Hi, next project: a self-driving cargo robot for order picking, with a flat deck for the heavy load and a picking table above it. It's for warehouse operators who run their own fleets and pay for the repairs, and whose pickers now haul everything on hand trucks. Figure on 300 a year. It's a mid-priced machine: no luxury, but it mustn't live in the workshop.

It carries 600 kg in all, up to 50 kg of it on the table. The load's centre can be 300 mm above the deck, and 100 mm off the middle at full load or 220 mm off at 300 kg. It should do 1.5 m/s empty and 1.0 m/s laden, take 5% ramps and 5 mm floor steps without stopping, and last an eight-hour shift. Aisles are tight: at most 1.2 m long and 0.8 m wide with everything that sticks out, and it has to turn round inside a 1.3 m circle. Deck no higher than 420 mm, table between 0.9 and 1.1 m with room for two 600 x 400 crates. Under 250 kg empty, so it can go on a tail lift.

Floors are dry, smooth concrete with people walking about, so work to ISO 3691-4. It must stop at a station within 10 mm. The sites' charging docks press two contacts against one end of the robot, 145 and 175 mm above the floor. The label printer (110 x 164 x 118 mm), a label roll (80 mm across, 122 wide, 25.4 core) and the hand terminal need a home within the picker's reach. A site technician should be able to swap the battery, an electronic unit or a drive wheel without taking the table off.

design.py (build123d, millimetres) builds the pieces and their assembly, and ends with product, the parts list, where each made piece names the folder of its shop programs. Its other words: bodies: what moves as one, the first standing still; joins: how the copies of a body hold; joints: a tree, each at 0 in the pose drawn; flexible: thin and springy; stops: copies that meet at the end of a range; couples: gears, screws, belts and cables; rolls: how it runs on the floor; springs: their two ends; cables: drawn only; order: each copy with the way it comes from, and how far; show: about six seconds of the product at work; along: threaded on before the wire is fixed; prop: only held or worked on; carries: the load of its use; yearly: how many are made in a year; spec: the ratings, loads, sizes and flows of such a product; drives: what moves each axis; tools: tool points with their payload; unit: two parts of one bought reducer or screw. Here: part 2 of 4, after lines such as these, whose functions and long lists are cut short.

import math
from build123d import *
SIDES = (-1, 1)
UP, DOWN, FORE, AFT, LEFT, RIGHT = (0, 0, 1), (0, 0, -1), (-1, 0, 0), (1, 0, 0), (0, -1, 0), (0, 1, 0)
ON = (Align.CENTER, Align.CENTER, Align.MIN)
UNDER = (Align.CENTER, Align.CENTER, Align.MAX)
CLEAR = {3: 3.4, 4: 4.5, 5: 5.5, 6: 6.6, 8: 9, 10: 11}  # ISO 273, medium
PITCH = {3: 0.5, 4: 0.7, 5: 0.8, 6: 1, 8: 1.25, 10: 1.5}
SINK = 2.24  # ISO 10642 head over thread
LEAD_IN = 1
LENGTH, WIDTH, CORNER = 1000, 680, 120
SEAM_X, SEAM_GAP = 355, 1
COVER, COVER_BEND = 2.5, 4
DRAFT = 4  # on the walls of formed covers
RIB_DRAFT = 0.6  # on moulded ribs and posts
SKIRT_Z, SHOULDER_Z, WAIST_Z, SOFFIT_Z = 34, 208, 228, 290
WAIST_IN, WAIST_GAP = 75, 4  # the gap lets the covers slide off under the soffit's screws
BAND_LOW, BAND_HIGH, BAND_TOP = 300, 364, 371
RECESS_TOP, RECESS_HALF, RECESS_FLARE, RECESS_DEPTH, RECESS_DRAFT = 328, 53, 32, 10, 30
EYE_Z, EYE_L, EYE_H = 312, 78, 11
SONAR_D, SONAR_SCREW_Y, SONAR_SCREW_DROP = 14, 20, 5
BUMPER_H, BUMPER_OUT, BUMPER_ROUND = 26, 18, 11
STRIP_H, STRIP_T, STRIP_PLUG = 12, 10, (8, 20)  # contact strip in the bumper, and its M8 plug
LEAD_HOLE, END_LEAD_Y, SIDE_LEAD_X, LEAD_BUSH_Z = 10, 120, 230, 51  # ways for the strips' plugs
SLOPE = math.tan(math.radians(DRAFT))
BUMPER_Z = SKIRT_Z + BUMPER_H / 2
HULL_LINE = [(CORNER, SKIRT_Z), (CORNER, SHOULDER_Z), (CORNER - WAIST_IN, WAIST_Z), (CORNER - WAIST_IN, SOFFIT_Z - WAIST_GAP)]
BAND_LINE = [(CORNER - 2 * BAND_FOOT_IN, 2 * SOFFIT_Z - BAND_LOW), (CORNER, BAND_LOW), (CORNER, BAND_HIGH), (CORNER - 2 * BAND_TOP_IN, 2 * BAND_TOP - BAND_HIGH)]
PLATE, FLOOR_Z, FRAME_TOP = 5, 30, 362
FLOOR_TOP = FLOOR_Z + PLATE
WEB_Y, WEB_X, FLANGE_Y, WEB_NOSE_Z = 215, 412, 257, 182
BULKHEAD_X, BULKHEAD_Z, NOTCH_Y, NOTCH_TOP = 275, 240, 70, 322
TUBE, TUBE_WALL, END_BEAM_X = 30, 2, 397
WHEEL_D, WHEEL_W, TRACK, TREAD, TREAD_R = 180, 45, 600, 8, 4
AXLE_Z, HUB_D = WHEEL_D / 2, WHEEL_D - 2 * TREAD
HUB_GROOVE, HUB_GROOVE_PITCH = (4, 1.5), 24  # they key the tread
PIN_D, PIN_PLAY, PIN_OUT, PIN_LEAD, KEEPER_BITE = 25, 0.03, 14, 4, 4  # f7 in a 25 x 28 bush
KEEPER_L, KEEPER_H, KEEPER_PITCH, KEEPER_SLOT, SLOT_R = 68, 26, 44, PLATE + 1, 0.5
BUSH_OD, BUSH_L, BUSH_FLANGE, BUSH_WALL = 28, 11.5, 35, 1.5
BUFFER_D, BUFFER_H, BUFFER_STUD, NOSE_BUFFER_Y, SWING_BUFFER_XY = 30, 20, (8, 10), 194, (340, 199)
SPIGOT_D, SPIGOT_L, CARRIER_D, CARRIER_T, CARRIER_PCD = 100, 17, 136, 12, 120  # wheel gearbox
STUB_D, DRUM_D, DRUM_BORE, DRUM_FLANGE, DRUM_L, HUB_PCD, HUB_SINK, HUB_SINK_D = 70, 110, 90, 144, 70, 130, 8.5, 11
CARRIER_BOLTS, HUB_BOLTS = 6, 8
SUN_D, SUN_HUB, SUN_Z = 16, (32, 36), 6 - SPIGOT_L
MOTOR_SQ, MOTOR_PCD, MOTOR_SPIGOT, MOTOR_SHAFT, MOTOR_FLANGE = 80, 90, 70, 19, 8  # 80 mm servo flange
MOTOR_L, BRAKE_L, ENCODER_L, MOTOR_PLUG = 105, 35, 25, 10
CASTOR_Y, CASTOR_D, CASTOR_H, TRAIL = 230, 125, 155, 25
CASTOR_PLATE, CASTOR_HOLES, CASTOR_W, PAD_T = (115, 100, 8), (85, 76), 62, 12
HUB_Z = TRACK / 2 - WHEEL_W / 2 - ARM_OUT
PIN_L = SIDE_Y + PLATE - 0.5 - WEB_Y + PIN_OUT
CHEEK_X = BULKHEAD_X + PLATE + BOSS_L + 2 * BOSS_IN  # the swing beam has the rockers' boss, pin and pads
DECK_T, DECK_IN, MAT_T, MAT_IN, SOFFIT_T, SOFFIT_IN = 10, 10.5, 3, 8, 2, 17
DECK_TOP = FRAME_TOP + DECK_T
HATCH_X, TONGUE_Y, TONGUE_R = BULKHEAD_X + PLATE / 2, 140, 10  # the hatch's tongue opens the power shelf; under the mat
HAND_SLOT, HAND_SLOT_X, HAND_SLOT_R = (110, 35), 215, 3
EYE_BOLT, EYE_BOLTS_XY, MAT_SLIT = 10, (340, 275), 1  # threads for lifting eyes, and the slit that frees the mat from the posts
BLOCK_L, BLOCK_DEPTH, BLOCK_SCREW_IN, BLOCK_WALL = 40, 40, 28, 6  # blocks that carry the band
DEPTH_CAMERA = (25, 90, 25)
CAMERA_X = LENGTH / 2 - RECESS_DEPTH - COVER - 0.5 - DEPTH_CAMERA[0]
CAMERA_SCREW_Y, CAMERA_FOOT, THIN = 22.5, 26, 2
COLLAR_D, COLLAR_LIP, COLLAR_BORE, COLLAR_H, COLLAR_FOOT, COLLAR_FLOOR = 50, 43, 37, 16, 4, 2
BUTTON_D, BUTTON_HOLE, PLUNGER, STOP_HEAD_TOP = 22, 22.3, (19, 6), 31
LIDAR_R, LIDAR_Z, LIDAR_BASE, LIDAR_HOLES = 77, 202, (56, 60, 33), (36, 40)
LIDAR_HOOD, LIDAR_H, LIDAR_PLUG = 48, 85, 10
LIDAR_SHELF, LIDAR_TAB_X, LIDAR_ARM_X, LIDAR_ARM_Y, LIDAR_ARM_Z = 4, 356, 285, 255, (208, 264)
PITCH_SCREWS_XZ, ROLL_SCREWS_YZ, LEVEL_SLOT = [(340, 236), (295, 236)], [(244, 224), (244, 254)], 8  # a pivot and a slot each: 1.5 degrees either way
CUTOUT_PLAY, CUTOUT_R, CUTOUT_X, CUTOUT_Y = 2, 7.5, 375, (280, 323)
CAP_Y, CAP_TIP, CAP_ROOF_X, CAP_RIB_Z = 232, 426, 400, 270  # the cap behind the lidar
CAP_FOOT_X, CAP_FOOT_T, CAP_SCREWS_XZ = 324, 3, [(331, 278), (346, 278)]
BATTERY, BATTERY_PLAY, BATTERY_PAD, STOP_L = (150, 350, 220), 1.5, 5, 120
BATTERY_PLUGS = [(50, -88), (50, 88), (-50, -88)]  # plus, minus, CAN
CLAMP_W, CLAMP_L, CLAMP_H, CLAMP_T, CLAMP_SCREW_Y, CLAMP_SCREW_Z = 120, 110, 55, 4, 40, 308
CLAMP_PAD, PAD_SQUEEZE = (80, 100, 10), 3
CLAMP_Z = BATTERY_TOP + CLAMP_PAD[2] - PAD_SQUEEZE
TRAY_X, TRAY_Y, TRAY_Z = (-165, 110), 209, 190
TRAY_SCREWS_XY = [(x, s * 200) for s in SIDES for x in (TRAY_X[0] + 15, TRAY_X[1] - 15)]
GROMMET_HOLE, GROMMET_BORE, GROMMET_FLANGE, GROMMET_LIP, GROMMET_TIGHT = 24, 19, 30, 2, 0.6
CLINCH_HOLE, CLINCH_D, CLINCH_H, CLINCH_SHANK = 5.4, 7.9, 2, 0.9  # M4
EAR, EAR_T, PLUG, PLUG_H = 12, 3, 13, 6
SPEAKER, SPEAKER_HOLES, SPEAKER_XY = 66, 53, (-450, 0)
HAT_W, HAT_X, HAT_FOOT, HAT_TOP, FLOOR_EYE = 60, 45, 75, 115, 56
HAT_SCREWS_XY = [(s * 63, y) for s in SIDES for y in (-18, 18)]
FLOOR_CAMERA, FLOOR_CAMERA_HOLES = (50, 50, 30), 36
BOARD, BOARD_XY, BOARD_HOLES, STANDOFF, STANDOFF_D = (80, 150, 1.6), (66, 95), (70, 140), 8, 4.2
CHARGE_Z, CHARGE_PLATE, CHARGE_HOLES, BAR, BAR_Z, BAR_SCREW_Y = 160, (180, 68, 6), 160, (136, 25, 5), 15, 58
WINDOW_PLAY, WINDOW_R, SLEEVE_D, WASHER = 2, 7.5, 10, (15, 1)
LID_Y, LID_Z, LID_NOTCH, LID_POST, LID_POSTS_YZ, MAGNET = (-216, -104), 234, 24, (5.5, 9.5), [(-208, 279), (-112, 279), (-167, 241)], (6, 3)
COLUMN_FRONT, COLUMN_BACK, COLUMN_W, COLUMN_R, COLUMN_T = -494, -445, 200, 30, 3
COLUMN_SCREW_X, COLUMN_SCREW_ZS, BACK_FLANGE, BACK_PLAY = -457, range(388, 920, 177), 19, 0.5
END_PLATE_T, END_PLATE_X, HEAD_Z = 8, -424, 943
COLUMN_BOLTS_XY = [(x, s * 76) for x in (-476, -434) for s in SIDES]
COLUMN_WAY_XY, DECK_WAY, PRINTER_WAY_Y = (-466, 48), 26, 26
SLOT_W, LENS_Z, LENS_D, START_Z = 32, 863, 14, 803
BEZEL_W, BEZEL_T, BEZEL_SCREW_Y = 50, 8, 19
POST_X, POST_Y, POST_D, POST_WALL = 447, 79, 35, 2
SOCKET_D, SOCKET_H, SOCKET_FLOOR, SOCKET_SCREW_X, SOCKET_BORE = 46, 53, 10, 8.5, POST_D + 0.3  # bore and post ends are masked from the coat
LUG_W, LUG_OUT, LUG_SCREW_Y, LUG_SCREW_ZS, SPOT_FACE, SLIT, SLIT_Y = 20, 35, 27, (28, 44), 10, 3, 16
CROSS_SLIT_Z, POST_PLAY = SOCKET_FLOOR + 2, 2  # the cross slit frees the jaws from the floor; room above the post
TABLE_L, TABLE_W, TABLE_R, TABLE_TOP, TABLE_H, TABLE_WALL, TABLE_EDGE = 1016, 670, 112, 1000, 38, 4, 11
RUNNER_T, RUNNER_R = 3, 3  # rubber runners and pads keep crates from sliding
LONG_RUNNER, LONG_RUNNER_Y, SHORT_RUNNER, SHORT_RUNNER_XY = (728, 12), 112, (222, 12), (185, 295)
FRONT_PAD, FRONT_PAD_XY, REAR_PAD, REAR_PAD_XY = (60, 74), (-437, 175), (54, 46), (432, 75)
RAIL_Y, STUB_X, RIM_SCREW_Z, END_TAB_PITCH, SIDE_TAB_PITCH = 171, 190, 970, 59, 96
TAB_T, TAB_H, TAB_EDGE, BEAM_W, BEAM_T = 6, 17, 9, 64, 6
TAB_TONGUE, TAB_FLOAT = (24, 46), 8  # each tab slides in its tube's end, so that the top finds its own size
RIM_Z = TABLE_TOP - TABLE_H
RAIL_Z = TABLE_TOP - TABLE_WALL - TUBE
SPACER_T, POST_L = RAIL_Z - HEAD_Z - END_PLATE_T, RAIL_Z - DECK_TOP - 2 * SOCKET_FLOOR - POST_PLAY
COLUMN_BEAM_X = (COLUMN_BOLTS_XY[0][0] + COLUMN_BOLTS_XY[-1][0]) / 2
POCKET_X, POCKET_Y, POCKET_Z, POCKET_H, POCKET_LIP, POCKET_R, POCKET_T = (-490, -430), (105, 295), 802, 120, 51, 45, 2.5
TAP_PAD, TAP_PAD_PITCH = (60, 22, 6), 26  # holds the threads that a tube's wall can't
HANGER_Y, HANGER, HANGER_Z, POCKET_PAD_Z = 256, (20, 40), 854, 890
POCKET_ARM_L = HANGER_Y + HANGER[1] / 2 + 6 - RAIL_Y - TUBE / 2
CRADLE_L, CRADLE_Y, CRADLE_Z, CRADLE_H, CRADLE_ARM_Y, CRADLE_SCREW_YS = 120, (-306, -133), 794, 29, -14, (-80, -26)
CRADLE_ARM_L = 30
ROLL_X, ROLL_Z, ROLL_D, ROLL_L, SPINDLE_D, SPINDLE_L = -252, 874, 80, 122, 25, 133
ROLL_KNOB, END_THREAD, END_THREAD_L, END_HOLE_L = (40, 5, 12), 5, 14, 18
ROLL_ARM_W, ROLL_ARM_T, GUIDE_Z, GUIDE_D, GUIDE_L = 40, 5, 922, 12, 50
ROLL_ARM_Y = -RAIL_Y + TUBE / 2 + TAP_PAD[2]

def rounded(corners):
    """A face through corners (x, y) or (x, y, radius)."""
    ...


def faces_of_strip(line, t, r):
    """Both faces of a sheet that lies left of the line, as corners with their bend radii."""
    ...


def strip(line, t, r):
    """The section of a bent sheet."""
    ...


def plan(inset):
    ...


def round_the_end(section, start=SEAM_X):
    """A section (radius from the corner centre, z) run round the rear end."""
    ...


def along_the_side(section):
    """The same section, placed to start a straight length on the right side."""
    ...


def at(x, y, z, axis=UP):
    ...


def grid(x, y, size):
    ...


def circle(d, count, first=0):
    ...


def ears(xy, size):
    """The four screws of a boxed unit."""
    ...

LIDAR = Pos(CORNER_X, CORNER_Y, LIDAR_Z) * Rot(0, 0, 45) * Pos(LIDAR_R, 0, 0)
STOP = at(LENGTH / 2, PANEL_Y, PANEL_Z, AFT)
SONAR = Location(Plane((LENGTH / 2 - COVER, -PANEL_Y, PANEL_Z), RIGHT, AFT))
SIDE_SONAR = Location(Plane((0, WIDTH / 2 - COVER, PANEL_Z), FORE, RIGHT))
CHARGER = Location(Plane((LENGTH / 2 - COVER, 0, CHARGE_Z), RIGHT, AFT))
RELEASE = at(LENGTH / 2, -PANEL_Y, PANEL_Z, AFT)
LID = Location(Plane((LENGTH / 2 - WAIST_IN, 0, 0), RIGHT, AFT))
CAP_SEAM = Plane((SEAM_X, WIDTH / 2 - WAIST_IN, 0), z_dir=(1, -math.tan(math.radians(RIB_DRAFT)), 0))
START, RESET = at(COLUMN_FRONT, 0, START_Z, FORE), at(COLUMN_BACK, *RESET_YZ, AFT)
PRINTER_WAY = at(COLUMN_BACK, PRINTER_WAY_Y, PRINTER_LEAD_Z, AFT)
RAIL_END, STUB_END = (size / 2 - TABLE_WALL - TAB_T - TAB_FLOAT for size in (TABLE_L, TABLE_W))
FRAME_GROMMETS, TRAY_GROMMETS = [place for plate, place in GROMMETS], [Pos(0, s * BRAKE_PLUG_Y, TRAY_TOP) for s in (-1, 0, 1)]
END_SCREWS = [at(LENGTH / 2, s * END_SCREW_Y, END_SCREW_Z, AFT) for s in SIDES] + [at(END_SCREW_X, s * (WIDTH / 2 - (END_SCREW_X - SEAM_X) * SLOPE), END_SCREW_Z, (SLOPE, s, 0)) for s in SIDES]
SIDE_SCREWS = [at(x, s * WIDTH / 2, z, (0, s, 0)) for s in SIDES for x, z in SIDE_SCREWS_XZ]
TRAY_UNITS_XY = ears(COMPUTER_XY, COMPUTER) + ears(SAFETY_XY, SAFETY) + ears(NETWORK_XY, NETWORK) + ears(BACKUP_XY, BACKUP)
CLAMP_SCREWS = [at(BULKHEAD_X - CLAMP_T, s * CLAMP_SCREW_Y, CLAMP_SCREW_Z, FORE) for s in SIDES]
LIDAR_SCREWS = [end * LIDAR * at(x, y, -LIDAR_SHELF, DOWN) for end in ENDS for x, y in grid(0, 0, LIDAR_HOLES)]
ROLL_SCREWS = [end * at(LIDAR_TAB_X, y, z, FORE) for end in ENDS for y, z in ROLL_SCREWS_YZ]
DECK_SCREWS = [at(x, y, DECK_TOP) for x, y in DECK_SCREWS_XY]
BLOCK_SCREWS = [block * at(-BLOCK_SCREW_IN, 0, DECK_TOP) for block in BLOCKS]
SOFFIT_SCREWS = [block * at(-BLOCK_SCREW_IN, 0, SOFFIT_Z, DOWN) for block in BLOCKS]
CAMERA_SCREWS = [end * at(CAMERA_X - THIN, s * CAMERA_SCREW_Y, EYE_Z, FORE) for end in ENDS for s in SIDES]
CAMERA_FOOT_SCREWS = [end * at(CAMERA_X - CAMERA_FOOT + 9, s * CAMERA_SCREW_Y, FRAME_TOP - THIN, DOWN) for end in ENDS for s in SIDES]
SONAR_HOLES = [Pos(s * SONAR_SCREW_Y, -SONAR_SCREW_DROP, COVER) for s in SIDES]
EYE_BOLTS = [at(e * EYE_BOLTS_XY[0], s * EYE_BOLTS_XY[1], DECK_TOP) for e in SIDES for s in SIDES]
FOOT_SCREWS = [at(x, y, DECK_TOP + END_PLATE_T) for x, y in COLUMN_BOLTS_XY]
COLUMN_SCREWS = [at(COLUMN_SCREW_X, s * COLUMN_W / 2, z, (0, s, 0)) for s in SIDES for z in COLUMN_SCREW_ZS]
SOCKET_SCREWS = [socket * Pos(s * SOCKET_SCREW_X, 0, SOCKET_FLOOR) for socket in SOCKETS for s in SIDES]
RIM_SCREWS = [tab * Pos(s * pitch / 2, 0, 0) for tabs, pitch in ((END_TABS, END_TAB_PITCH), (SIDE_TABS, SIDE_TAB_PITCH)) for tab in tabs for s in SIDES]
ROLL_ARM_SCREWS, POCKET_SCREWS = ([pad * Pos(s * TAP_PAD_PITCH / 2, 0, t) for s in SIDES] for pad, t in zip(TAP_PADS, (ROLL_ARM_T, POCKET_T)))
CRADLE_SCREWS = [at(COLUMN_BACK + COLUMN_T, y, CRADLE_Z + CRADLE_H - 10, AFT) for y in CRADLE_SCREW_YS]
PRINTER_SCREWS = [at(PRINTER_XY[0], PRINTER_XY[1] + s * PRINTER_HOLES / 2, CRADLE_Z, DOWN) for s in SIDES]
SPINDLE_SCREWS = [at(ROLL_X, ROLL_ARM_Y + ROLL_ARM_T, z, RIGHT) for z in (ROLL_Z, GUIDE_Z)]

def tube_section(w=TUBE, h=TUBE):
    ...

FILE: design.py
def make_pivot_pin():
    """Its long lead draws shims and bushes into line"""
    r = (PIN_D - PIN_PLAY) / 2
    with BuildPart() as pin:
        with BuildSketch(Plane.XZ):
            Polygon((0, 0), (r - 2 * LEAD_IN, 0), (r, PIN_LEAD), (r, PIN_L - LEAD_IN), (r - LEAD_IN, PIN_L), (0, PIN_L), align=None)
        revolve(axis=Axis.Z)
        with BuildSketch(Plane.YZ):  # the keeper's slot
            with Locations((PIN_D - KEEPER_BITE, PIN_OUT - PLATE / 2)):
                RectangleRounded(PIN_D, KEEPER_SLOT, SLOT_R)
        extrude(amount=PIN_D, both=True, mode=Mode.SUBTRACT)
    return pin.part


def make_pin_keeper():
    with BuildPart() as keeper:
        with BuildSketch():
            RectangleRounded(KEEPER_L, KEEPER_H, 4)
        extrude(amount=-PLATE)
        with GridLocations(KEEPER_PITCH, 0, 2, 1):
            Hole(CLEAR[5] / 2)
    return keeper.part


def hub_grooves():
    wide, deep = HUB_GROOVE
    with BuildSketch(Plane.XZ) as grooves:
        with Locations((HUB_D / 2, WHEEL_W / 2)), GridLocations(0, HUB_GROOVE_PITCH, 1, 2):
            Rectangle(2 * deep, wide)
    return grooves.sketch


def make_wheel_hub():
    """Its rim is grooved and knurled under the tread"""
    with BuildPart() as hub:
        Cylinder(HUB_D / 2, WHEEL_W, align=ON)
        Hole(DRUM_D / 2)  # H7 on the gearbox's drum
        chamfer(hub.edges().filter_by(GeomType.CIRCLE).group_by(SortBy.RADIUS)[0], LEAD_IN)
        revolve(hub_grooves(), Axis.Z, mode=Mode.SUBTRACT)
        with Locations(*[(x, y, WHEEL_W) for x, y in circle(HUB_PCD, HUB_BOLTS)]):
            CounterBoreHole(CLEAR[6] / 2, HUB_SINK_D / 2, HUB_SINK)
    return hub.part


def make_tyre():
    """Thermoplastic polyurethane, 95 Shore A, moulded onto the hub."""
    with BuildPart() as tyre:
        Cylinder(WHEEL_D / 2, WHEEL_W, align=ON)
        fillet(tyre.edges().filter_by(GeomType.CIRCLE), TREAD_R)
        Hole(HUB_D / 2)
        revolve(hub_grooves(), Axis.Z)
    return tyre.part


# ---------------------------------------------------------------- hull

def lidar_corners():
    """The room round the lidar's base: toward the side, toward the end, and the two outer corners."""
    deep, wide = (size / 2 + CUTOUT_PLAY for size in LIDAR_BASE[:2])
    return [(*tuple((LIDAR * Pos(a * deep, b * wide)).position)[:2], CUTOUT_R) for a, b in ((-1, 1), (-1, -1), (1, -1), (1, 1))]


def lidar_notch():
    """It is open to the seam, so that the cover slides off past the lidar and its cap."""
    (x, y, r), low, out = lidar_corners()[1], CAP_Y - SEAM_GAP, SEAM_X - 2 * CUTOUT_R
    return rounded([(out, low, r), (x + low - y, low, r), *lidar_corners()[2:], (CUTOUT_X, CUTOUT_Y[1]), (out, CUTOUT_Y[1], r)])


def make_front_cover():
    with BuildPart() as cover:
        add(round_the_end(strip(HULL_LINE, COVER, COVER_BEND)))
        extrude(Plane.XY.offset(LIDAR_Z) * lidar_notch(), LIDAR_H, mode=Mode.SUBTRACT)
        with Locations(*END_SCREWS):
            Hole(CLEAR[4] / 2 + 0.25, 2 * COVER)
        with Locations(at(LENGTH / 2, END_LEAD_Y, BUMPER_Z, AFT)):
            Hole(LEAD_HOLE / 2, 2 * COVER)
    return cover.part


def make_corner_cap():
    """The waist and the shoulder behind a lidar, moulded along y."""
    (x, y, r), outer, web, top = lidar_corners()[0], CUTOUT_Y[1] - SEAM_GAP, WEB_Y + PLATE, HULL_LINE[-1][1]
    outline = [(SEAM_X, CAP_Y), (CAP_TIP, CAP_Y), (CAP_TIP, x + y - CAP_TIP), (x, y, r), (CUTOUT_X, CUTOUT_Y[0], r), (CUTOUT_X, outer, 2), (SEAM_X, outer)]
    fore, aft, under = SEAM_X - COVER, SEAM_X + COVER, top - COVER
    rib = [(fore, top), (fore, CAP_RIB_Z), (aft, CAP_RIB_Z), (aft, under, 1), (CAP_ROOF_X, under), (CAP_ROOF_X, top)]
    with BuildPart() as cap:
        extrude(Plane.XZ.offset(WAIST_IN - WIDTH / 2) * rounded(rib), WIDTH / 2 - WAIST_IN - web, taper=RIB_DRAFT)
        extrude(plan(WAIST_IN + COVER / 2), top + 1, mode=Mode.INTERSECT)
        with BuildPart():
            add(round_the_end(strip(HULL_LINE, COVER, COVER_BEND)))
            extrude(Plane.XY.offset(LIDAR_Z) * rounded(outline), LIDAR_H, mode=Mode.INTERSECT)
        split(bisect_by=CAP_SEAM)
        with BuildSketch(Plane.XZ.offset(-web)):
            add(rounded([(CAP_FOOT_X, CAP_RIB_Z + 1, 3), (SEAM_X, CAP_RIB_Z + 1), (SEAM_X, top - 1), (CAP_FOOT_X, top - 1, 3)]))
            with Locations(*CAP_SCREWS_XZ):
                Circle(CLEAR[4] / 2 + 0.25, mode=Mode.SUBTRACT)
        extrude(amount=-CAP_FOOT_T)
    return cap.part


def charging_window():
    return RectangleRounded(*(size + 2 * WINDOW_PLAY for size in CHARGE_PLATE[:2]), WINDOW_R, mode=Mode.PRIVATE)


def service_window(inset=0, top=SOFFIT_Z + 10):
    left, right, low = LID_Y[0] + inset, LID_Y[1] - inset, LID_Z + inset
    return rounded([(left, low, WINDOW_R - inset), (right, low, WINDOW_R - inset), (right, top), (left, top)])


def make_rear_cover():
    """The front cover with windows for the charging plate and the service lid."""
    windows = (CHARGER * charging_window(), LID * service_window())
    with BuildPart() as cover:
        add(make_front_cover())
        for window in windows:
            extrude(window, 2 * COVER, both=True, mode=Mode.SUBTRACT)
    return cover.part


def make_service_lid():
    """Flush with the waist; a finger in its notch draws it off its magnets"""
    top, deep = HULL_LINE[-1][1], LENGTH / 2 - WAIST_IN - COVER - CHEEK_X - PLATE
    draft = deep * math.tan(math.radians(RIB_DRAFT))
    with BuildPart() as lid:
        with BuildSketch():
            add(service_window(SEAM_GAP / 2, top))
            with Locations((sum(LID_Y) / 2, top)):
                Circle(LID_NOTCH / 2, mode=Mode.SUBTRACT)
        extrude(amount=-COVER)
        with Locations(*[at(y, z, -COVER, DOWN) for y, z in LID_POSTS_YZ]):
            Cone(LID_POST[1] / 2, LID_POST[1] / 2 - draft, deep, align=ON)
            Cone(LID_POST[0] / 2 - draft, LID_POST[0] / 2, deep, align=ON, mode=Mode.SUBTRACT)
            with Locations((0, 0, deep)):
                Hole(MAGNET[0] / 2 + 0.1, MAGNET[1])
    return lid.part


def make_side_cover():
    with BuildPart() as cover:
        extrude(along_the_side(strip(HULL_LINE, COVER, COVER_BEND)), 2 * (SEAM_X - SEAM_GAP), dir=AFT)
        with Locations(*SIDE_SCREWS[4:]):
            Hole(CLEAR[4] / 2 + 0.25, 2 * COVER)
        with Locations(*[at(s * SIDE_LEAD_X, WIDTH / 2, BUMPER_Z, RIGHT) for s in SIDES]):
            Hole(LEAD_HOLE / 2, 2 * COVER)
    return cover.part


def strip_section():
    return rounded([(CORNER, BUMPER_Z - STRIP_H / 2), (CORNER + STRIP_T, BUMPER_Z - STRIP_H / 2, 4), (CORNER + STRIP_T, BUMPER_Z + STRIP_H / 2, 4), (CORNER, BUMPER_Z + STRIP_H / 2)])


def bumper_section():
    out = CORNER + BUMPER_OUT
    return (rounded([(CORNER, SKIRT_Z), (out, SKIRT_Z, BUMPER_ROUND), (out, SKIRT_Z + BUMPER_H, BUMPER_ROUND), (CORNER, SKIRT_Z + BUMPER_H)]) - strip_section()).face()


def make_end_bumper():
    with BuildPart() as bumper:
        add(round_the_end(bumper_section(), SEAM_X + SEAM_GAP))
    return bumper.part


def make_side_bumper():
    with BuildPart() as bumper:
        extrude(along_the_side(bumper_section()), 2 * (SEAM_X - SEAM_GAP), dir=AFT)
    return bumper.part


def make_lidar_arm():
    """It turns on the web to set the scan's pitch"""
    web, flange, (pivot, slot) = WEB_Y + PLATE, LIDAR_TAB_X + LIDAR_SHELF + PLATE, PITCH_SCREWS_XZ
    with BuildPart() as arm:
        extrude(Plane.XY.offset(LIDAR_ARM_Z[0]) * strip([(LIDAR_ARM_X, web), (flange, web), (flange, LIDAR_ARM_Y)], PLATE, PLATE), LIDAR_ARM_Z[1] - LIDAR_ARM_Z[0])
        with BuildSketch(Plane.XZ.offset(-web)):
            with Locations(pivot):
                Circle(CLEAR[5] / 2)
            with Locations(slot):
                SlotOverall(LEVEL_SLOT, CLEAR[5], rotation=90)
        extrude(amount=-PLATE, mode=Mode.SUBTRACT)
        with Locations(*ROLL_SCREWS[2:]):
            Hole(5 / 2, 3 * PLATE)
    return arm.part


def make_lidar_bracket():
    """Its top shows through the hull."""
    low, inner, root, edge, (pivot, slot) = LIDAR_Z - LIDAR_SHELF, CAP_Y - SEAM_GAP, LIDAR_ARM_Y + 30, LIDAR_TAB_X + 3 * LIDAR_SHELF, ROLL_SCREWS_YZ
    with BuildPart() as bracket:
        extrude(Plane.XZ * strip([(LIDAR_TAB_X, LIDAR_ARM_Z[1]), (LIDAR_TAB_X, low), (LENGTH / 2, low)], LIDAR_SHELF, LIDAR_SHELF), WIDTH / 2, dir=RIGHT)
        with BuildSketch():
            add(rounded([(SEAM_X, inner), (442, inner, 6), (482, 271, 10), (434, 319, 10), (edge, 327, 3), (edge, root, 2), (SEAM_X, root)]))
        extrude(amount=FRAME_TOP, mode=Mode.INTERSECT)
        with BuildSketch(Plane.YZ.offset(LIDAR_TAB_X)):
            add(rounded([(root, LIDAR_Z + 8), (root, FRAME_TOP), (LIDAR_ARM_Y, FRAME_TOP), (LIDAR_ARM_Y, pivot[1], 10)]))  # under the corner cap
            with Locations(pivot):
                Circle(CLEAR[5] / 2)
            with Locations(slot):
                SlotOverall(LEVEL_SLOT, CLEAR[5])
        extrude(amount=LIDAR_SHELF, mode=Mode.SUBTRACT)
        with Locations(*LIDAR_SCREWS[4:]):
            Hole(CLEAR[4] / 2, 2 * LIDAR_SHELF)
        with Locations(LIDAR):
            Hole(LIDAR_PLUG / 2 + 2, 2 * LIDAR_SHELF)
    return bracket.part


def make_charging_insulator():
    with BuildPart() as plate:
        with BuildSketch():
            RectangleRounded(*CHARGE_PLATE[:2], 5)
        extrude(amount=CHARGE_PLATE[2])
        with GridLocations(CHARGE_HOLES, 0, 2, 1):
            Hole(CLEAR[5] / 2 + 0.35)
        with GridLocations(2 * BAR_SCREW_Y, 2 * BAR_Z, 2, 2):
            Hole(SLEEVE_D / 2 + 0.25)
    return plate.part


def make_charging_contact():
    with BuildPart() as bar:
        with BuildSketch():
            RectangleRounded(*BAR[:2], 4)
        extrude(amount=BAR[2])
        with Locations((0, 0, BAR[2])), GridLocations(2 * BAR_SCREW_Y, 0, 2, 1):
            CounterSinkHole(CLEAR[5] / 2, SINK * 5 / 2, counter_sink_angle=90)
    return bar.part


# ---------------------------------------------------------------- inside

def make_battery_pad():
    with BuildPart() as pad:
        with BuildSketch():
            RectangleRounded(BATTERY[0] - 14, BATTERY[1] - 14, 10)
        extrude(amount=BATTERY_PAD)
    return pad.part


def make_clamp_pad():
    with BuildPart() as pad:
        with BuildSketch():
            RectangleRounded(*CLAMP_PAD[:2], 10)
        extrude(amount=CLAMP_PAD[2])
    return pad.part


def make_battery_clamp():
    with BuildPart() as clamp:
        extrude(Plane.XZ * strip([(-CLAMP_L, 0), (0, 0), (0, CLAMP_H)], CLAMP_T, CLAMP_T), CLAMP_W / 2, both=True)
        with Locations(*[Pos(-BULKHEAD_X, 0, -CLAMP_Z) * p for p in CLAMP_SCREWS]):
            Hole(CLEAR[5] / 2 + 0.25, 2 * CLAMP_T)
    return clamp.part


def make_floor_camera_bracket():
    top = HAT_TOP - THIN - FLOOR_TOP
    with BuildPart() as hat:
        extrude(Plane.XZ * strip([(-HAT_FOOT, 0), (-HAT_X, 0), (-HAT_X, top), (HAT_X, top), (HAT_X, 0), (HAT_FOOT, 0)], THIN, THIN), HAT_W / 2, both=True)
        with Locations(*HAT_SCREWS_XY, *grid(0, 0, (FLOOR_CAMERA_HOLES,) * 2)):
            Hole(CLEAR[4] / 2 + 0.15)
        Hole(PLUG / 2 + 2)
    return hat.part


def make_electrical_tray():
    lip = 16
    with BuildPart() as tray:
        extrude(Plane.XZ * strip([(TRAY_X[0], lip), (TRAY_X[0], 0), (TRAY_X[1] + 4, 0), (TRAY_X[1] + 4, lip)], THIN, THIN), TRAY_Y, both=True)
        with Locations(*TRAY_SCREWS_XY):
            Hole(CLEAR[5] / 2)
        with Locations(*TRAY_UNITS_XY):
            Hole(CLINCH_HOLE / 2)
        with Locations(*grid(*BOARD_XY, BOARD_HOLES)):
            Hole(STANDOFF_D / 2)
        with Locations(*TRAY_GROMMETS):
            Hole(GROMMET_HOLE / 2)
    return tray.part


def make_distribution_board():
    with BuildPart() as board:
        Box(*BOARD, align=ON)
        with GridLocations(*BOARD_HOLES, 2, 2):
            Hole(3.2 / 2)
    return board.part


# ---------------------------------------------------------------- deck

def recess(grow=0):
    """The camera's recess in the band; grown by the wall, its inside."""
    slant, flare, low = math.radians(RECESS_DRAFT), math.radians(RECESS_FLARE), SOFFIT_Z - 40
    more = grow / math.cos(slant) + math.tan(slant)
    top, half = RECESS_TOP + more, RECESS_HALF + more * (1 / math.cos(flare) - math.tan(flare))
    foot = half + (top - low) * math.tan(flare)
    mouth = rounded([(-foot, low), (foot, low), (half, top, 10 + more), (-half, top, 10 + more)])
    with BuildPart() as room:
        extrude(Plane.YZ.offset(LENGTH / 2 + 1) * -mouth, RECESS_DEPTH + 1 + grow, taper=RECESS_DRAFT)
    return room.part


def band_section(filled=False):
    outside, inside = faces_of_strip(BAND_LINE, COVER, COVER_BEND)
    back = [(10, BAND_LINE[-1][1]), (10, BAND_LINE[0][1])] if filled else inside[::-1]
    return rounded(outside + back).intersect(rounded([(0, SOFFIT_Z), (WIDTH, SOFFIT_Z), (WIDTH, BAND_TOP), (0, BAND_TOP)])).face()


def band_shell():
    """What the front and the rear end of the band share."""
    with BuildPart() as band:
        add(round_the_end(band_section(filled=True)))
        add(recess(COVER), mode=Mode.INTERSECT)
        add(round_the_end(band_section()))
        add(recess(), mode=Mode.SUBTRACT)
        flanks = band.faces(Select.LAST).filter_by(lambda face: abs(face.normal_at().X - math.sin(math.radians(RECESS_DRAFT))) < 0.1)
        mouth = [edge for edge in flanks.edges() if sum(edge in face.edges() for face in flanks) == 1 and (edge @ 0.5).X > LENGTH / 2 - RECESS_DEPTH + 0.1]
        fillet(mouth, COVER)
        with BuildSketch(Plane.YZ.offset(LENGTH / 2)):
            with Locations((0, EYE_Z)):
                SlotOverall(EYE_L, EYE_H)
        extrude(amount=-2 * RECESS_DEPTH, mode=Mode.SUBTRACT)
        with Locations(STOP):
            Hole(BUTTON_D / 2 + 0.25, 2 * COVER)
    return band.part


def make_band_end():
    with BuildPart() as band:
        add(band_shell())
        with Locations(SONAR):
            Hole(SONAR_D / 2 + 0.25, 2 * COVER)
        with Locations(SONAR), Locations(*SONAR_HOLES):
            Hole(CLEAR[3] / 2, 2 * COVER)
    return band.part


def make_rear_band_end():
    with BuildPart() as band:
        add(band_shell())
        with Locations(RELEASE):
            Hole(BUTTON_D / 2 + 0.25, 2 * COVER)
    return band.part


def make_band_side():
    with BuildPart() as band:
        extrude(along_the_side(band_section()), 2 * (SEAM_X - SEAM_GAP), dir=AFT)
    return band.part


def make_right_band_side():
    with BuildPart() as band:
        add(make_band_side())
        with Locations(SIDE_SONAR):
            Hole(SONAR_D / 2 + 0.25, 2 * COVER)
        with Locations(SIDE_SONAR), Locations(*SONAR_HOLES):
            Hole(CLEAR[3] / 2, 2 * COVER)
    return band.part


def block_section():
    low, back = SOFFIT_Z + SOFFIT_T, -BLOCK_DEPTH
    return rounded([(back, low, 0.5), (-SOFFIT_IN, low, 3), (-COVER, BAND_LOW + 5, 3), (-COVER, FRAME_TOP, 3), (back, FRAME_TOP, 0.5), (back, FRAME_TOP - BLOCK_WALL, 0.5),
                    (-COVER - 4, FRAME_TOP - BLOCK_WALL, 3), (-COVER - 4, BAND_LOW + 7, 3), (-SOFFIT_IN, low + BLOCK_WALL, 3), (back, low + BLOCK_WALL, 0.5)])


def make_band_block():
    with BuildPart() as block:
        extrude(Plane.XZ * block_section(), BLOCK_L / 2, both=True)
        with Locations((-BLOCK_SCREW_IN, 0, FRAME_TOP), (-BLOCK_SCREW_IN, 0, SOFFIT_Z + SOFFIT_T)):
            Hole(4 / 2, 2 * BLOCK_WALL)
    return block.part


def hatch_outline(grow):
    """The middle of the seam round the hatch, grown."""
    x, y, tip = HATCH_X + grow, TONGUE_Y + grow, END_BEAM_X + grow
    half = [(-x, WIDTH), (x, WIDTH), (x, y, TONGUE_R - grow), (tip, y, TONGUE_R + grow)]
    return rounded(half + [(c[0], -c[1], *c[2:]) for c in half[::-1]])


def deck_plate(end):
    """The front plate (-1), the hatch (0) or the rear plate (1); under the mat"""
    def within(places):
        return [Pos(0, 0, -FRAME_TOP) * p for p in places if (p.position.X > HATCH_X) - (p.position.X < -HATCH_X) == end]

    seam = hatch_outline(SEAM_GAP / 2 if end else -SEAM_GAP / 2)
    with BuildPart() as deck:
        with BuildSketch():
            add(plan(DECK_IN))
            add(seam, mode=Mode.SUBTRACT if end else Mode.INTERSECT)
            with Locations((end * LENGTH / 2, 0)):
                Rectangle(LENGTH, WIDTH, mode=Mode.INTERSECT)
            with Locations(COLUMN_WAY_XY):
                Circle(DECK_WAY / 2, mode=Mode.SUBTRACT)
            with GridLocations(2 * HAND_SLOT_X, 0, 2, 1):
                SlotOverall(*HAND_SLOT, rotation=90, mode=Mode.SUBTRACT)
        extrude(amount=DECK_T)
        for d, places in ((5, DECK_SCREWS), (4, BLOCK_SCREWS)):
            with Locations(*within(places)):
                CounterSinkHole(CLEAR[d] / 2, SINK * d / 2, counter_sink_angle=90)
        for d, places in ((4, CAMERA_FOOT_SCREWS), (6, SOCKET_SCREWS[:4]), (8, FOOT_SCREWS), (EYE_BOLT, EYE_BOLTS)):
            if within(places):
                with Locations(*within(places)):
                    Hole(d / 2, 3 * DECK_T)
    return deck.part


def make_front_deck():
    return deck_plate(-1)


def make_deck_hatch():
    with BuildPart() as hatch:
        add(deck_plate(0))
        openings = [wire for face in hatch.faces().filter_by(Plane.XY) for wire in face.inner_wires()]
        fillet([edge for wire in openings if wire.length > HAND_SLOT[0] for edge in wire.edges()], HAND_SLOT_R)
    return hatch.part


def make_rear_deck():
    return deck_plate(1)


def make_deck_mat():
    with BuildPart() as mat:
        with BuildSketch():
            add(plan(MAT_IN))
            with Locations((END_PLATE_X + 1, 0)):
                RectangleRounded(200, COLUMN_W + 2, 3, align=(Align.MAX, Align.CENTER), mode=Mode.SUBTRACT)
            for s in SIDES:
                with Locations((POST_X, s * POST_Y)):
                    Circle(SOCKET_D / 2 + 1, mode=Mode.SUBTRACT)
                with Locations((POST_X, s * (POST_Y - LUG_OUT / 2))):
                    RectangleRounded(LUG_W + 2, LUG_OUT + 2, 2, mode=Mode.SUBTRACT)
                with Locations((LENGTH / 2, s * POST_Y)):
                    Rectangle(LENGTH - 2 * POST_X, MAT_SLIT, mode=Mode.SUBTRACT)
        extrude(amount=MAT_T)
    return mat.part


def make_soffit():
    """Closes the band from below"""
    with BuildPart() as soffit:
        with BuildSketch():
            add(plan(SOFFIT_IN))
            add(plan(WAIST_IN + COVER + 0.5), mode=Mode.SUBTRACT)
        extrude(amount=SOFFIT_T)
        with Locations(*[Pos(0, 0, -SOFFIT_Z) * p for p in SOFFIT_SCREWS]):
            Hole(CLEAR[4] / 2 + 0.25)
    return soffit.part


def make_depth_camera_bracket():
    drop = EYE_Z - FRAME_TOP
    with BuildPart() as bracket:
        extrude(Plane.XZ * strip([(0, drop - 10), (0, 0), (-CAMERA_FOOT, 0)], THIN, THIN), CAMERA_SCREW_Y + 9, both=True)
        with Locations(Pos(-CAMERA_X, 0, -FRAME_TOP)):
            with Locations(*CAMERA_SCREWS[2:]):
                Hole(CLEAR[3] / 2, 2 * THIN)
            with Locations(*CAMERA_FOOT_SCREWS[2:]):
                Hole(CLEAR[4] / 2, 2 * THIN)
        with Locations(at(0, 0, drop, AFT)):
            Hole(11 / 2, 2 * THIN)
    return bracket.part


def make_stop_button_collar():
    with BuildPart() as collar:
        with BuildSketch(Plane.XZ):
            Polygon((BUTTON_HOLE / 2, 0), (COLLAR_D / 2, 0), (COLLAR_D / 2, COLLAR_FOOT), (COLLAR_LIP / 2, COLLAR_H), (COLLAR_BORE / 2, COLLAR_H),
                    (COLLAR_BORE / 2, COLLAR_FLOOR), (BUTTON_HOLE / 2, COLLAR_FLOOR), align=None)
        revolve(axis=Axis.Z)
    return collar.part

# ---------------------------------------------------------------- column, posts and table

def make_column():
    half = COLUMN_W / 2
    with BuildPart() as column:
        extrude(Plane.XY.offset(DECK_TOP) * strip([(COLUMN_BACK, half), (COLUMN_FRONT, half), (COLUMN_FRONT, -half), (COLUMN_BACK, -half)], COLUMN_T, COLUMN_R - COLUMN_T), RAIL_Z - 1 - DECK_TOP)
        with BuildSketch(Plane.YZ.offset(COLUMN_FRONT)):
            with Locations((0, TABLE_TOP)):
                SlotCenterToCenter(2 * (TABLE_TOP - LENS_Z), SLOT_W, rotation=90)
            with Locations((0, START_Z)):
                Circle(BUTTON_HOLE / 2)
        extrude(amount=COLUMN_T, mode=Mode.SUBTRACT)
        with Locations(*COLUMN_SCREWS):
            Hole(CLEAR[4] / 2 + 0.35, 2 * COLUMN_T)
    return column.part


def make_column_back():
    half, low = COLUMN_W / 2 - COLUMN_T - BACK_PLAY, DECK_TOP + END_PLATE_T + 0.5
    with BuildPart() as back:
        line = [(COLUMN_BACK - BACK_FLANGE, -half), (COLUMN_BACK, -half), (COLUMN_BACK, half), (COLUMN_BACK - BACK_FLANGE, half)]
        extrude(Plane.XY.offset(low) * strip(line, COLUMN_T, COLUMN_T), HEAD_Z - 0.5 - low)
        with Locations(*COLUMN_SCREWS, *CRADLE_SCREWS):
            Hole(CLINCH_HOLE / 2, 3 * COLUMN_T)
        with Locations(PRINTER_WAY):
            Hole(GROMMET_HOLE / 2, 2 * COLUMN_T)
        with Locations(RESET):
            Hole(BUTTON_HOLE / 2, 2 * COLUMN_T)
    return back.part


def column_plate(back, grow=0):
    front, half, r = COLUMN_FRONT + COLUMN_T - grow, COLUMN_W / 2 - COLUMN_T + grow, COLUMN_R - COLUMN_T + grow
    return rounded([(front, -half, r), (back, -half, 4), (back, half, 4), (front, half, r)])


def make_column_foot():
    with BuildPart() as foot:
        extrude(column_plate(END_PLATE_X), END_PLATE_T)
        with Locations(*COLUMN_BOLTS_XY):
            Hole(CLEAR[8] / 2)
        with Locations(COLUMN_WAY_XY):
            Hole(GROMMET_HOLE / 2)
    return foot.part


def make_column_head():
    with BuildPart() as head:
        with BuildSketch():
            add(column_plate(END_PLATE_X))
            with Locations((COLUMN_FRONT + COLUMN_T, 0)):  # the camera's bezel slides down here
                RectangleRounded(2 * BEZEL_T + 3, BEZEL_W + 3, 2, mode=Mode.SUBTRACT)
        extrude(amount=END_PLATE_T)
        with Locations(*COLUMN_BOLTS_XY):
            Hole(8 / 2)
    return head.part


def make_column_spacer():
    with BuildPart() as spacer:
        extrude(column_plate(END_PLATE_X, -1), SPACER_T)
        with Locations(*COLUMN_BOLTS_XY):
            Hole(CLEAR[8] / 2)
    return spacer.part


def make_camera_bezel():
    top = RAIL_Z - 2 - LENS_Z
    with BuildPart() as bezel:
        with BuildSketch():
            Circle(SLOT_W / 2 - 0.3)
            Rectangle(SLOT_W - 0.6, top, align=(Align.CENTER, Align.MIN))
        extrude(amount=0.5 - COLUMN_T)
        with BuildSketch():  # inside the column
            add(rounded([(-BEZEL_W / 2, -22, 4), (BEZEL_W / 2, -22, 4), (BEZEL_W / 2, HEAD_Z - LENS_Z, 4), (-BEZEL_W / 2, HEAD_Z - LENS_Z, 4)]))
        extrude(amount=2)
        with BuildSketch():
            RectangleRounded(BEZEL_W, 20, 4)
        extrude(amount=BEZEL_T)
        Hole(LENS_D / 2)
        with GridLocations(2 * BEZEL_SCREW_Y, 0, 2, 1):
            Hole(2.3 / 2)
    return bezel.part


def socket_outline():
    with BuildSketch() as outline:
        Circle(SOCKET_D / 2)
        with Locations((0, LUG_OUT / 2)):
            RectangleRounded(LUG_W, LUG_OUT, 2)
        fillet(outline.vertices().filter_by_position(Axis.Y, SOCKET_D / 4, SOCKET_D / 2), 9)
    return outline.sketch


def make_post_socket():
    with BuildPart() as socket:
        extrude(socket_outline(), SOCKET_H)
        with Locations((0, 0, SOCKET_FLOOR)):
            Cylinder(SOCKET_BORE / 2, SOCKET_H, align=ON, mode=Mode.SUBTRACT)
        chamfer(socket.faces().sort_by(Axis.Z)[-1].inner_wires()[0].edges(), LEAD_IN)
        with Locations((0, SLIT_Y, 0)):
            Box(SLIT, LUG_OUT, SOCKET_H, align=(Align.CENTER, Align.MIN, Align.MIN), mode=Mode.SUBTRACT)
        with Locations((0, 0, CROSS_SLIT_Z)):
            Box(SOCKET_D, LUG_OUT, SLIT, align=(Align.CENTER, Align.MIN, Align.MIN), mode=Mode.SUBTRACT)
        with GridLocations(2 * SOCKET_SCREW_X, 0, 2, 1):
            Hole(CLEAR[6] / 2)
        with Locations(*[at(0, LUG_SCREW_Y, z, AFT) for z in LUG_SCREW_ZS]):
            Hole(5 / 2)
            Cylinder(CLEAR[5] / 2, SOCKET_D, align=ON, mode=Mode.SUBTRACT)
            with Locations((0, 0, LUG_W / 2)):
                Cylinder(SPOT_FACE / 2, SOCKET_D, align=ON, mode=Mode.SUBTRACT)
    return socket.part


def make_post():
    with BuildPart() as post:
        Cylinder(POST_D / 2, POST_L, align=ON)
        Hole(POST_D / 2 - POST_WALL)
    return post.part


def table_body(wall=0, below=0):
    """The table's top as a solid; less its wall, its inside."""
    inset = wall * math.hypot(1, SLOPE) - below * SLOPE
    with BuildPart() as body:
        with BuildSketch(Plane.XY.offset(-below)):
            RectangleRounded(TABLE_L - 2 * inset, TABLE_W - 2 * inset, TABLE_R - inset)
        extrude(amount=TABLE_H - wall + below, taper=DRAFT)
        fillet(body.edges().group_by(Axis.Z)[-1], TABLE_EDGE - wall)
    return body.part


def make_table_top():
    with BuildPart() as top:
        add(table_body())
        add(table_body(TABLE_WALL, 1), mode=Mode.SUBTRACT)
        with Locations(*[Pos(0, 0, -RIM_Z) * p for p in RIM_SCREWS]):
            Hole(CLEAR[5] / 2, 2 * TABLE_WALL)  # room along the rim; across it, the tabs slide
    return top.part


def runner(size):
    with BuildPart() as part:
        with BuildSketch():
            RectangleRounded(*size, RUNNER_R)
        extrude(amount=RUNNER_T)
    return part.part


def make_long_runner():
    return runner(LONG_RUNNER)


def make_short_runner():
    return runner(SHORT_RUNNER)


def make_front_pad():
    return runner(FRONT_PAD)


def make_rear_pad():
    return runner(REAR_PAD)


def make_rail():
    with BuildPart() as rail:
        extrude(Plane.YZ * tube_section(), RAIL_END, both=True)
    return rail.part


def make_tapped_pad():
    with BuildPart() as pad:
        with BuildSketch():
            RectangleRounded(*TAP_PAD[:2], 2)
        extrude(amount=-TAP_PAD[2])
        with GridLocations(TAP_PAD_PITCH, 0, 2, 1):
            Hole(5 / 2)
    return pad.part


def make_cross_tube():
    with BuildPart() as tube:
        extrude(Plane.XZ * tube_section(), RAIL_Y - TUBE / 2, both=True)
    return tube.part


def make_side_stub():
    with BuildPart() as stub:
        extrude(Plane.YZ.offset(RAIL_Y + TUBE / 2) * tube_section(), STUB_END - RAIL_Y - TUBE / 2, dir=AFT)
    return stub.part


def rim_tab(pitch):
    """Screwed to the rim; its tongue lies under the tube's upper wall and holds the top down"""
    (wide, long), lean, low = TAB_TONGUE, math.radians(DRAFT), RIM_Z + 1 - RIM_SCREW_Z
    bend = (RAIL_Z + TUBE - TUBE_WALL - RIM_SCREW_Z) / math.cos(lean) + TABLE_WALL * SLOPE
    line = [(bend + long * math.sin(lean), -TABLE_WALL - long * math.cos(lean)), (bend, -TABLE_WALL), (low, -TABLE_WALL)]
    half = [(pitch / 2 + TAB_EDGE, low, 3), (pitch / 2 + TAB_EDGE, low + TAB_H, 3), (wide / 2, low + TAB_H, 2), (wide / 2, TABLE_H)]
    with BuildPart() as tab:
        extrude(Plane.YZ * strip(line, TAB_T, TAB_T), pitch, both=True)
        with BuildSketch():
            add(rounded(half + [(-c[0], *c[1:]) for c in half[::-1]]))
        extrude(amount=-2 * long, mode=Mode.INTERSECT)
        with GridLocations(pitch, 0, 2, 1):
            Hole(4 / 2, 20)
    return tab.part


def make_end_tab():
    return rim_tab(END_TAB_PITCH)


def make_side_tab():
    return rim_tab(SIDE_TAB_PITCH)


def make_column_beam():
    with BuildPart() as beam:
        Box(BEAM_W, 2 * RAIL_Y - TUBE, BEAM_T, align=ON)
        with Locations(*[(x - COLUMN_BEAM_X, y) for x, y in COLUMN_BOLTS_XY]):
            Hole(CLEAR[8] / 2)
    return beam.part


def make_post_beam():
    with BuildPart() as beam:
        Box(BEAM_W, 2 * RAIL_Y - TUBE, BEAM_T, align=ON)
        with GridLocations(2 * SOCKET_SCREW_X, 2 * POST_Y, 2, 2):
            Hole(6 / 2)
    return beam.part


def make_pocket_arm():
    with BuildPart() as arm:
        extrude(Plane.XZ * tube_section(), POCKET_ARM_L, dir=RIGHT)
    return arm.part


def make_pocket_hanger():
    with BuildPart() as hanger:
        extrude(tube_section(*HANGER), RAIL_Z - HANGER_Z)
    return hanger.part


def make_terminal_pocket():
    deep, wide, gap = POCKET_X[1] - POCKET_X[0], POCKET_Y[1] - POCKET_Y[0], 2 * POCKET_T + 0.5
    with BuildPart() as pocket:
        with BuildPart():  # floor and cheeks
            extrude(Plane.YZ * strip([(-wide / 2, POCKET_H), (-wide / 2, 0), (wide / 2, 0), (wide / 2, POCKET_H)], POCKET_T, POCKET_T), deep / 2, both=True)
            with BuildSketch(Plane.XZ):
                add(rounded([(gap - deep / 2, 0), (deep / 2 - gap, 0), (deep / 2 - gap, POCKET_H), (gap - deep / 2, POCKET_H, POCKET_R)]))
            extrude(amount=wide, both=True, mode=Mode.INTERSECT)
        extrude(Plane.XZ * strip([(-deep / 2, POCKET_LIP), (-deep / 2, 0), (deep / 2, 0), (deep / 2, POCKET_H)], POCKET_T, POCKET_T), wide / 2 - gap, both=True)
        for x, high in ((-deep / 2, POCKET_LIP), (deep / 2 - POCKET_T, POCKET_H)):  # lip and back close the corners
            with Locations((x, 0, gap + 1)):
                Box(POCKET_T, wide, high - gap - 1, align=(Align.MIN, Align.CENTER, Align.MIN))
        with Locations(*[Pos(-sum(POCKET_X) / 2, -sum(POCKET_Y) / 2, -POCKET_Z) * p for p in POCKET_SCREWS]):
            Hole(CLEAR[5] / 2, 2 * POCKET_T)
    return pocket.part


def make_printer_cradle():
    """About its front left corner."""
    wide, arm, gap = CRADLE_Y[1] - CRADLE_Y[0], CRADLE_ARM_Y - CRADLE_Y[0], 2 * COLUMN_T + 0.5
    with BuildPart() as cradle:
        extrude(Plane.XZ.offset(-gap) * strip([(0, CRADLE_H), (0, 0), (CRADLE_L, 0), (CRADLE_L, CRADLE_H)], COLUMN_T, COLUMN_T), wide - gap, dir=RIGHT)
        extrude(Plane.YZ.offset(gap) * strip([(0, CRADLE_H), (0, 0), (wide, 0)], COLUMN_T, COLUMN_T), CRADLE_L - 2 * gap, dir=AFT)
        with Locations((0, 0, gap + 1)):  # the front wall runs on to the column
            Box(COLUMN_T, arm, CRADLE_H - gap - 1, align=Align.MIN)
        extrude(Plane.XZ.offset(-wide) * strip([(0, CRADLE_H), (0, 0), (CRADLE_ARM_L, 0)], COLUMN_T, COLUMN_T), arm - wide, dir=RIGHT)
        with BuildSketch():  # and so does the floor, which keeps the arm from twisting
            add(rounded([(CRADLE_ARM_L, wide), (CRADLE_L - gap - 3, wide), (CRADLE_ARM_L, arm)]))
        extrude(amount=COLUMN_T)
        with Locations((CRADLE_L - COLUMN_T, 0, gap + 1)):
            Box(COLUMN_T, wide, CRADLE_H - gap - 1, align=Align.MIN)
        with Locations(*[Pos(-COLUMN_BACK, -CRADLE_Y[0], -CRADLE_Z) * p for p in CRADLE_SCREWS + PRINTER_SCREWS]):
            Hole(CLEAR[4] / 2, 2 * COLUMN_T)
    return cradle.part


def make_roll_arm():
    top = RAIL_Z + TUBE - 4 - ROLL_Z
    with BuildPart() as arm:
        with BuildSketch(Plane.XZ):
            Circle(ROLL_ARM_W / 2)
            Rectangle(ROLL_ARM_W, top, align=(Align.CENTER, Align.MIN))
        extrude(amount=-ROLL_ARM_T)
        with Locations(*[Pos(-ROLL_X, -ROLL_ARM_Y, -ROLL_Z) * p for p in ROLL_ARM_SCREWS + SPINDLE_SCREWS]):
            Hole(CLEAR[5] / 2)
    return arm.part


def end_thread():
    """A thread from z = 0, with the tap drill's hole and point beyond it"""
    r, core = END_THREAD / 2, (END_THREAD - PITCH[END_THREAD]) / 2
    return rounded([(0, 0), (r, 0), (r, END_THREAD_L), (core, END_THREAD_L), (core, END_HOLE_L), (0, END_HOLE_L + core * math.tan(math.radians(31)))])


def make_roll_spindle():
    with BuildPart() as spindle:
        Cylinder(SPINDLE_D / 2, SPINDLE_L, align=ON)
        chamfer(spindle.edges().filter_by(GeomType.CIRCLE), LEAD_IN)
        for end in (Plane.XZ, Plane((0, 0, SPINDLE_L), AFT, RIGHT)):
            revolve(end * end_thread(), Axis.Z, mode=Mode.SUBTRACT)
    return spindle.part


def make_label_guide():
    with BuildPart() as guide:
        Cylinder(GUIDE_D / 2, GUIDE_L, align=ON)
        chamfer(guide.edges().group_by(Axis.Z)[0], LEAD_IN)
        revolve(Plane.XZ * end_thread(), Axis.Z, mode=Mode.SUBTRACT)
    return guide.part


# ---------------------------------------------------------------- bought: drive unit and castors

def ring(bore, outside, long):
    with BuildPart() as part:
        Cylinder(outside / 2, long, align=ON)
        Hole(bore / 2)
    return part.part


def make_gearbox_carrier():
    with BuildPart() as carrier:
        Cylinder((SPIGOT_D - 0.03) / 2, SPIGOT_L, align=UNDER)
        chamfer(carrier.edges().group_by(Axis.Z)[0], 1)
        Cylinder(CARRIER_D / 2, CARRIER_T, align=ON)
        Cylinder(STUB_D / 2, DRUM_L - 8, align=ON)
        Hole(SUN_HUB[0] / 2 - 2)
        with Locations((0, 0, SUN_Z - 0.05)):  # room for the sun shaft's hub
            Cylinder(SUN_HUB[0] / 2 + 0.05, SUN_HUB[1] + 0.1, align=ON, mode=Mode.SUBTRACT)
        with Locations((0, 0, -SPIGOT_L)):
            Hole(MOTOR_SPIGOT / 2, 4)
            with Locations(*circle(MOTOR_PCD, 4, 45)):
                Hole(5 / 2, 12)
        with Locations(*circle(CARRIER_PCD, CARRIER_BOLTS)):
            Hole(8 / 2)
    return carrier.part


def make_gearbox_drum():
    with BuildPart() as drum:
        with Locations((0, 0, CARRIER_T + 1)):
            Cylinder(DRUM_FLANGE / 2, HUB_Z - CARRIER_T - 1, align=ON)
            Cylinder((DRUM_D - 0.03) / 2, DRUM_L - CARRIER_T - 1, align=ON)
        chamfer(drum.edges().group_by(Axis.Z)[-1], 1)
        Hole(DRUM_BORE / 2, DRUM_L - 7)
        with Locations(*circle(HUB_PCD, HUB_BOLTS)):
            Hole(6 / 2)
    return drum.part


def make_gearbox_sun_shaft():
    with BuildPart() as sun:
        with Locations((0, 0, SUN_Z)):
            Cylinder(SUN_HUB[0] / 2, SUN_HUB[1], align=ON)
            Cylinder(SUN_D / 2, DRUM_L - 8 - SUN_Z, align=ON)
            Hole(MOTOR_SHAFT / 2, 31)
            with Locations((0, MOTOR_SHAFT / 2)):
                Box(6, 5.6, 31, align=ON, mode=Mode.SUBTRACT)  # DIN 6885 keyway
    return sun.part


def motor_section(long, plug_z):
    with BuildPart() as body:
        with BuildSketch():
            Rectangle(MOTOR_SQ, MOTOR_SQ)
            with GridLocations(MOTOR_SQ, MOTOR_SQ, 2, 2):  # room for the flange's screws
                RectangleRounded(28, 28, 5, mode=Mode.SUBTRACT)
        extrude(amount=-long)
        with Locations((0, MOTOR_SQ / 2, plug_z)):
            Box(22, 2 * MOTOR_PLUG, 18)
    return body.part


def make_motor_housing():
    with BuildPart() as housing:
        add(motor_section(MOTOR_L, 17 - MOTOR_L))
        with BuildSketch():
            RectangleRounded(MOTOR_SQ, MOTOR_SQ, 8)
        extrude(amount=-MOTOR_FLANGE)
        Cylinder((MOTOR_SPIGOT - 0.03) / 2, 3, align=ON)
        Hole(MOTOR_SHAFT / 2 + 1)
        with Locations((0, 0, -MOTOR_L / 2)):
            Cylinder(35, 70, mode=Mode.SUBTRACT)
            Cylinder(21, 94, mode=Mode.SUBTRACT)  # bearing seats
        with Locations(*circle(MOTOR_PCD, 4, 45)):
            Hole(CLEAR[5] / 2)
    return housing.part


def make_motor_rotor():
    with BuildPart() as rotor:
        Cylinder(MOTOR_SHAFT / 2, 35, align=ON)
        with Locations((0, MOTOR_SHAFT / 2, 9)):
            Box(6, 5, 25, align=ON)  # DIN 6885 key
        Cylinder(10, MOTOR_L, align=UNDER)
        Cylinder(7, MOTOR_L + BRAKE_L + 12, align=UNDER)
        with Locations((0, 0, -MOTOR_L / 2)):
            Cylinder(21, 56)  # magnets
    return rotor.part


def motor_end(long, bore_depth):
    with BuildPart() as end:
        add(motor_section(long, -long / 2))
        Hole(7.2, bore_depth)
    return end.part


def make_castor_plate():
    with BuildPart() as plate:
        with BuildSketch():
            RectangleRounded(*CASTOR_PLATE[:2], 10)
        extrude(amount=-CASTOR_PLATE[2])
        Cylinder(40, 14, align=UNDER)  # upper race
        Cylinder(12, 22, align=UNDER)  # king pin
        with Locations((0, 0, -22)):
            Cylinder(16, 3, align=UNDER)
        with GridLocations(*CASTOR_HOLES, 2, 2):
            Hole(CLEAR[10] / 2)
    return plate.part


def make_castor_fork():
    axle = CASTOR_D / 2 - CASTOR_H
    with BuildPart() as fork:
        with Locations((0, 0, -14.05)):
            Cylinder(42, 12, align=UNDER)  # lower race
        with BuildSketch(Plane.XZ):  # the leg between the wheels
            add(rounded([(-30, -26), (TRAIL + 2, -26), (TRAIL + 20, axle - 18, 14), (TRAIL - 14, axle - 18, 14)]))
        extrude(amount=6, both=True)
        with Locations((0, 0, -14)):
            Hole(12.05, 8)
        with Locations((0, 0, -21.95)):
            Cylinder(16.2, 3.3, align=UNDER, mode=Mode.SUBTRACT)
        with Locations(at(TRAIL, 0, axle, LEFT)):
            Hole(8.05, 7)
    return fork.part


def make_castor_wheel():
    with BuildPart() as wheel:
        with BuildSketch():
            for s in SIDES:
                add(rounded([(0, s * 6.2), (CASTOR_D / 2, s * 6.2, 3), (CASTOR_D / 2, s * CASTOR_W / 2, 3), (48, s * CASTOR_W / 2), (45, s * 22), (18, s * 22), (15, s * CASTOR_W / 2), (0, s * CASTOR_W / 2)]))
            Rectangle(8, CASTOR_W, align=(Align.MIN, Align.CENTER))
        revolve(axis=Axis.Y)
    return wheel.part


def make_bush():
    with BuildPart() as bush:
        Cylinder(BUSH_FLANGE / 2, BUSH_WALL, align=ON)
        Cylinder(BUSH_OD / 2, BUSH_L - BUSH_WALL, align=UNDER)
        chamfer(bush.edges().group_by(Axis.Z)[0], 0.4)
        Hole(PIN_D / 2)
    return bush.part


def make_buffer():
    with BuildPart() as buffer:
        Cylinder(BUFFER_D / 2, BUFFER_H, align=UNDER)
        Cylinder(BUFFER_STUD[0] / 2, BUFFER_STUD[1], align=ON)
    return buffer.part


# ---------------------------------------------------------------- bought: electrics and sensors

def boxed_unit(size, plugs, fins=0, corner=3):
    """A unit on two full-width ears, with keyed plugs on top"""
    with BuildPart() as unit:
        Box(*size, align=ON)
        fillet(unit.edges().filter_by(Axis.Z), corner)
        if fins:
            with Locations((0, 0, size[2])), GridLocations(6, 0, fins, 1):
                Box(3.5, size[1], size[2] / 2, mode=Mode.SUBTRACT)
        with BuildSketch():
            RectangleRounded(size[0], size[1] + 2 * EAR, 3)
            with Locations(*ears((0, 0), size)):
                Circle(5 / 2, mode=Mode.SUBTRACT)
        extrude(amount=EAR_T)
        with Locations(*[(x, y, size[2]) for x, y in plugs]):
            Box(PLUG, PLUG, PLUG_H, align=ON)
    return unit.part


def make_battery():
    with BuildPart() as battery:
        Box(*BATTERY, align=ON)
        fillet(battery.edges(), 4)
        with Locations(*[(x, y, BATTERY[2]) for x, y in BATTERY_PLUGS]):
            Box(24, 30, PLUG_H, align=ON)
        with BuildSketch(Plane.XY.offset(BATTERY[2])):  # handles, folded down
            with GridLocations(0, BATTERY[1] - 70, 1, 2):
                RectangleRounded(110, 44, 10)
                RectangleRounded(94, 28, 2, mode=Mode.SUBTRACT)
        extrude(amount=PLUG_H)
    return battery.part


def make_speaker():
    with BuildPart() as speaker:
        with BuildSketch():
            RectangleRounded(SPEAKER, SPEAKER, 6)
        extrude(amount=EAR_T)
        with Locations((0, 0, EAR_T)):
            Cone(30, 18, 16, align=ON)
        Cylinder(20, 33, align=ON)
        Cone(27, 8, 12, align=ON, mode=Mode.SUBTRACT)
        with GridLocations(SPEAKER_HOLES, SPEAKER_HOLES, 2, 2):
            Hole(5 / 2)
    return speaker.part


def make_floor_camera():
    with BuildPart() as camera:
        Box(*FLOOR_CAMERA, align=UNDER)
        fillet(camera.edges().filter_by(Axis.Z), 4)
        Cylinder(16, FLOOR_CAMERA[2] + 16, align=UNDER)
        with GridLocations(FLOOR_CAMERA_HOLES, FLOOR_CAMERA_HOLES, 2, 2):
            Hole(4 / 2, 8)
        Cylinder(PLUG / 2, PLUG_H, align=ON)
    return camera.part


def make_lidar():
    with BuildPart() as lidar:
        Box(*LIDAR_BASE, align=ON)
        fillet(lidar.edges().filter_by(Axis.Z), 7)
        chamfer(lidar.edges().group_by(Axis.Z)[-1], 3)
        with Locations((0, 0, LIDAR_BASE[2])):
            Cone(LIDAR_HOOD / 2 + 1, LIDAR_HOOD / 2 - 2, LIDAR_H - LIDAR_BASE[2] - 12, align=ON)
        with Locations((0, 0, LIDAR_H)):
            Cylinder(LIDAR_HOOD / 2, 12, align=UNDER)
        with GridLocations(*LIDAR_HOLES, 2, 2):
            Hole(4 / 2, 8)
        Cylinder(LIDAR_PLUG / 2, 2, align=UNDER)
    return lidar.part


def make_depth_camera():
    with BuildPart() as camera:
        with BuildSketch(Plane.YZ):
            RectangleRounded(*DEPTH_CAMERA[1:], 10)
        extrude(amount=DEPTH_CAMERA[0])
        with BuildSketch(Plane.YZ):
            SlotOverall(EYE_L - 1.5, EYE_H - 1.5)
        extrude(amount=DEPTH_CAMERA[0] + COVER)
        with Locations(*[at(0, s * CAMERA_SCREW_Y, 0, FORE) for s in SIDES]):
            Hole(3 / 2, 8)
    return camera.part


def make_sonar():
    with BuildPart() as sonar:
        Box(2 * SONAR_SCREW_Y + 10, 22, 18, align=UNDER)
        Cylinder(SONAR_D / 2, COVER + 0.5, align=ON)
        with Locations(*[(s * SONAR_SCREW_Y, -SONAR_SCREW_DROP) for s in SIDES]):
            Hole(3 / 2, 8)
    return sonar.part


def make_column_camera():
    with BuildPart() as camera:
        Box(BEZEL_W - 2, 20, EAR_T, align=ON)
        Box(26, 26, 16, align=ON)
        Cylinder(LENS_D / 2 - 0.4, BEZEL_T + 2, align=UNDER)
        with GridLocations(2 * BEZEL_SCREW_Y, 0, 2, 1):
            Hole(3.2 / 2)
    return camera.part
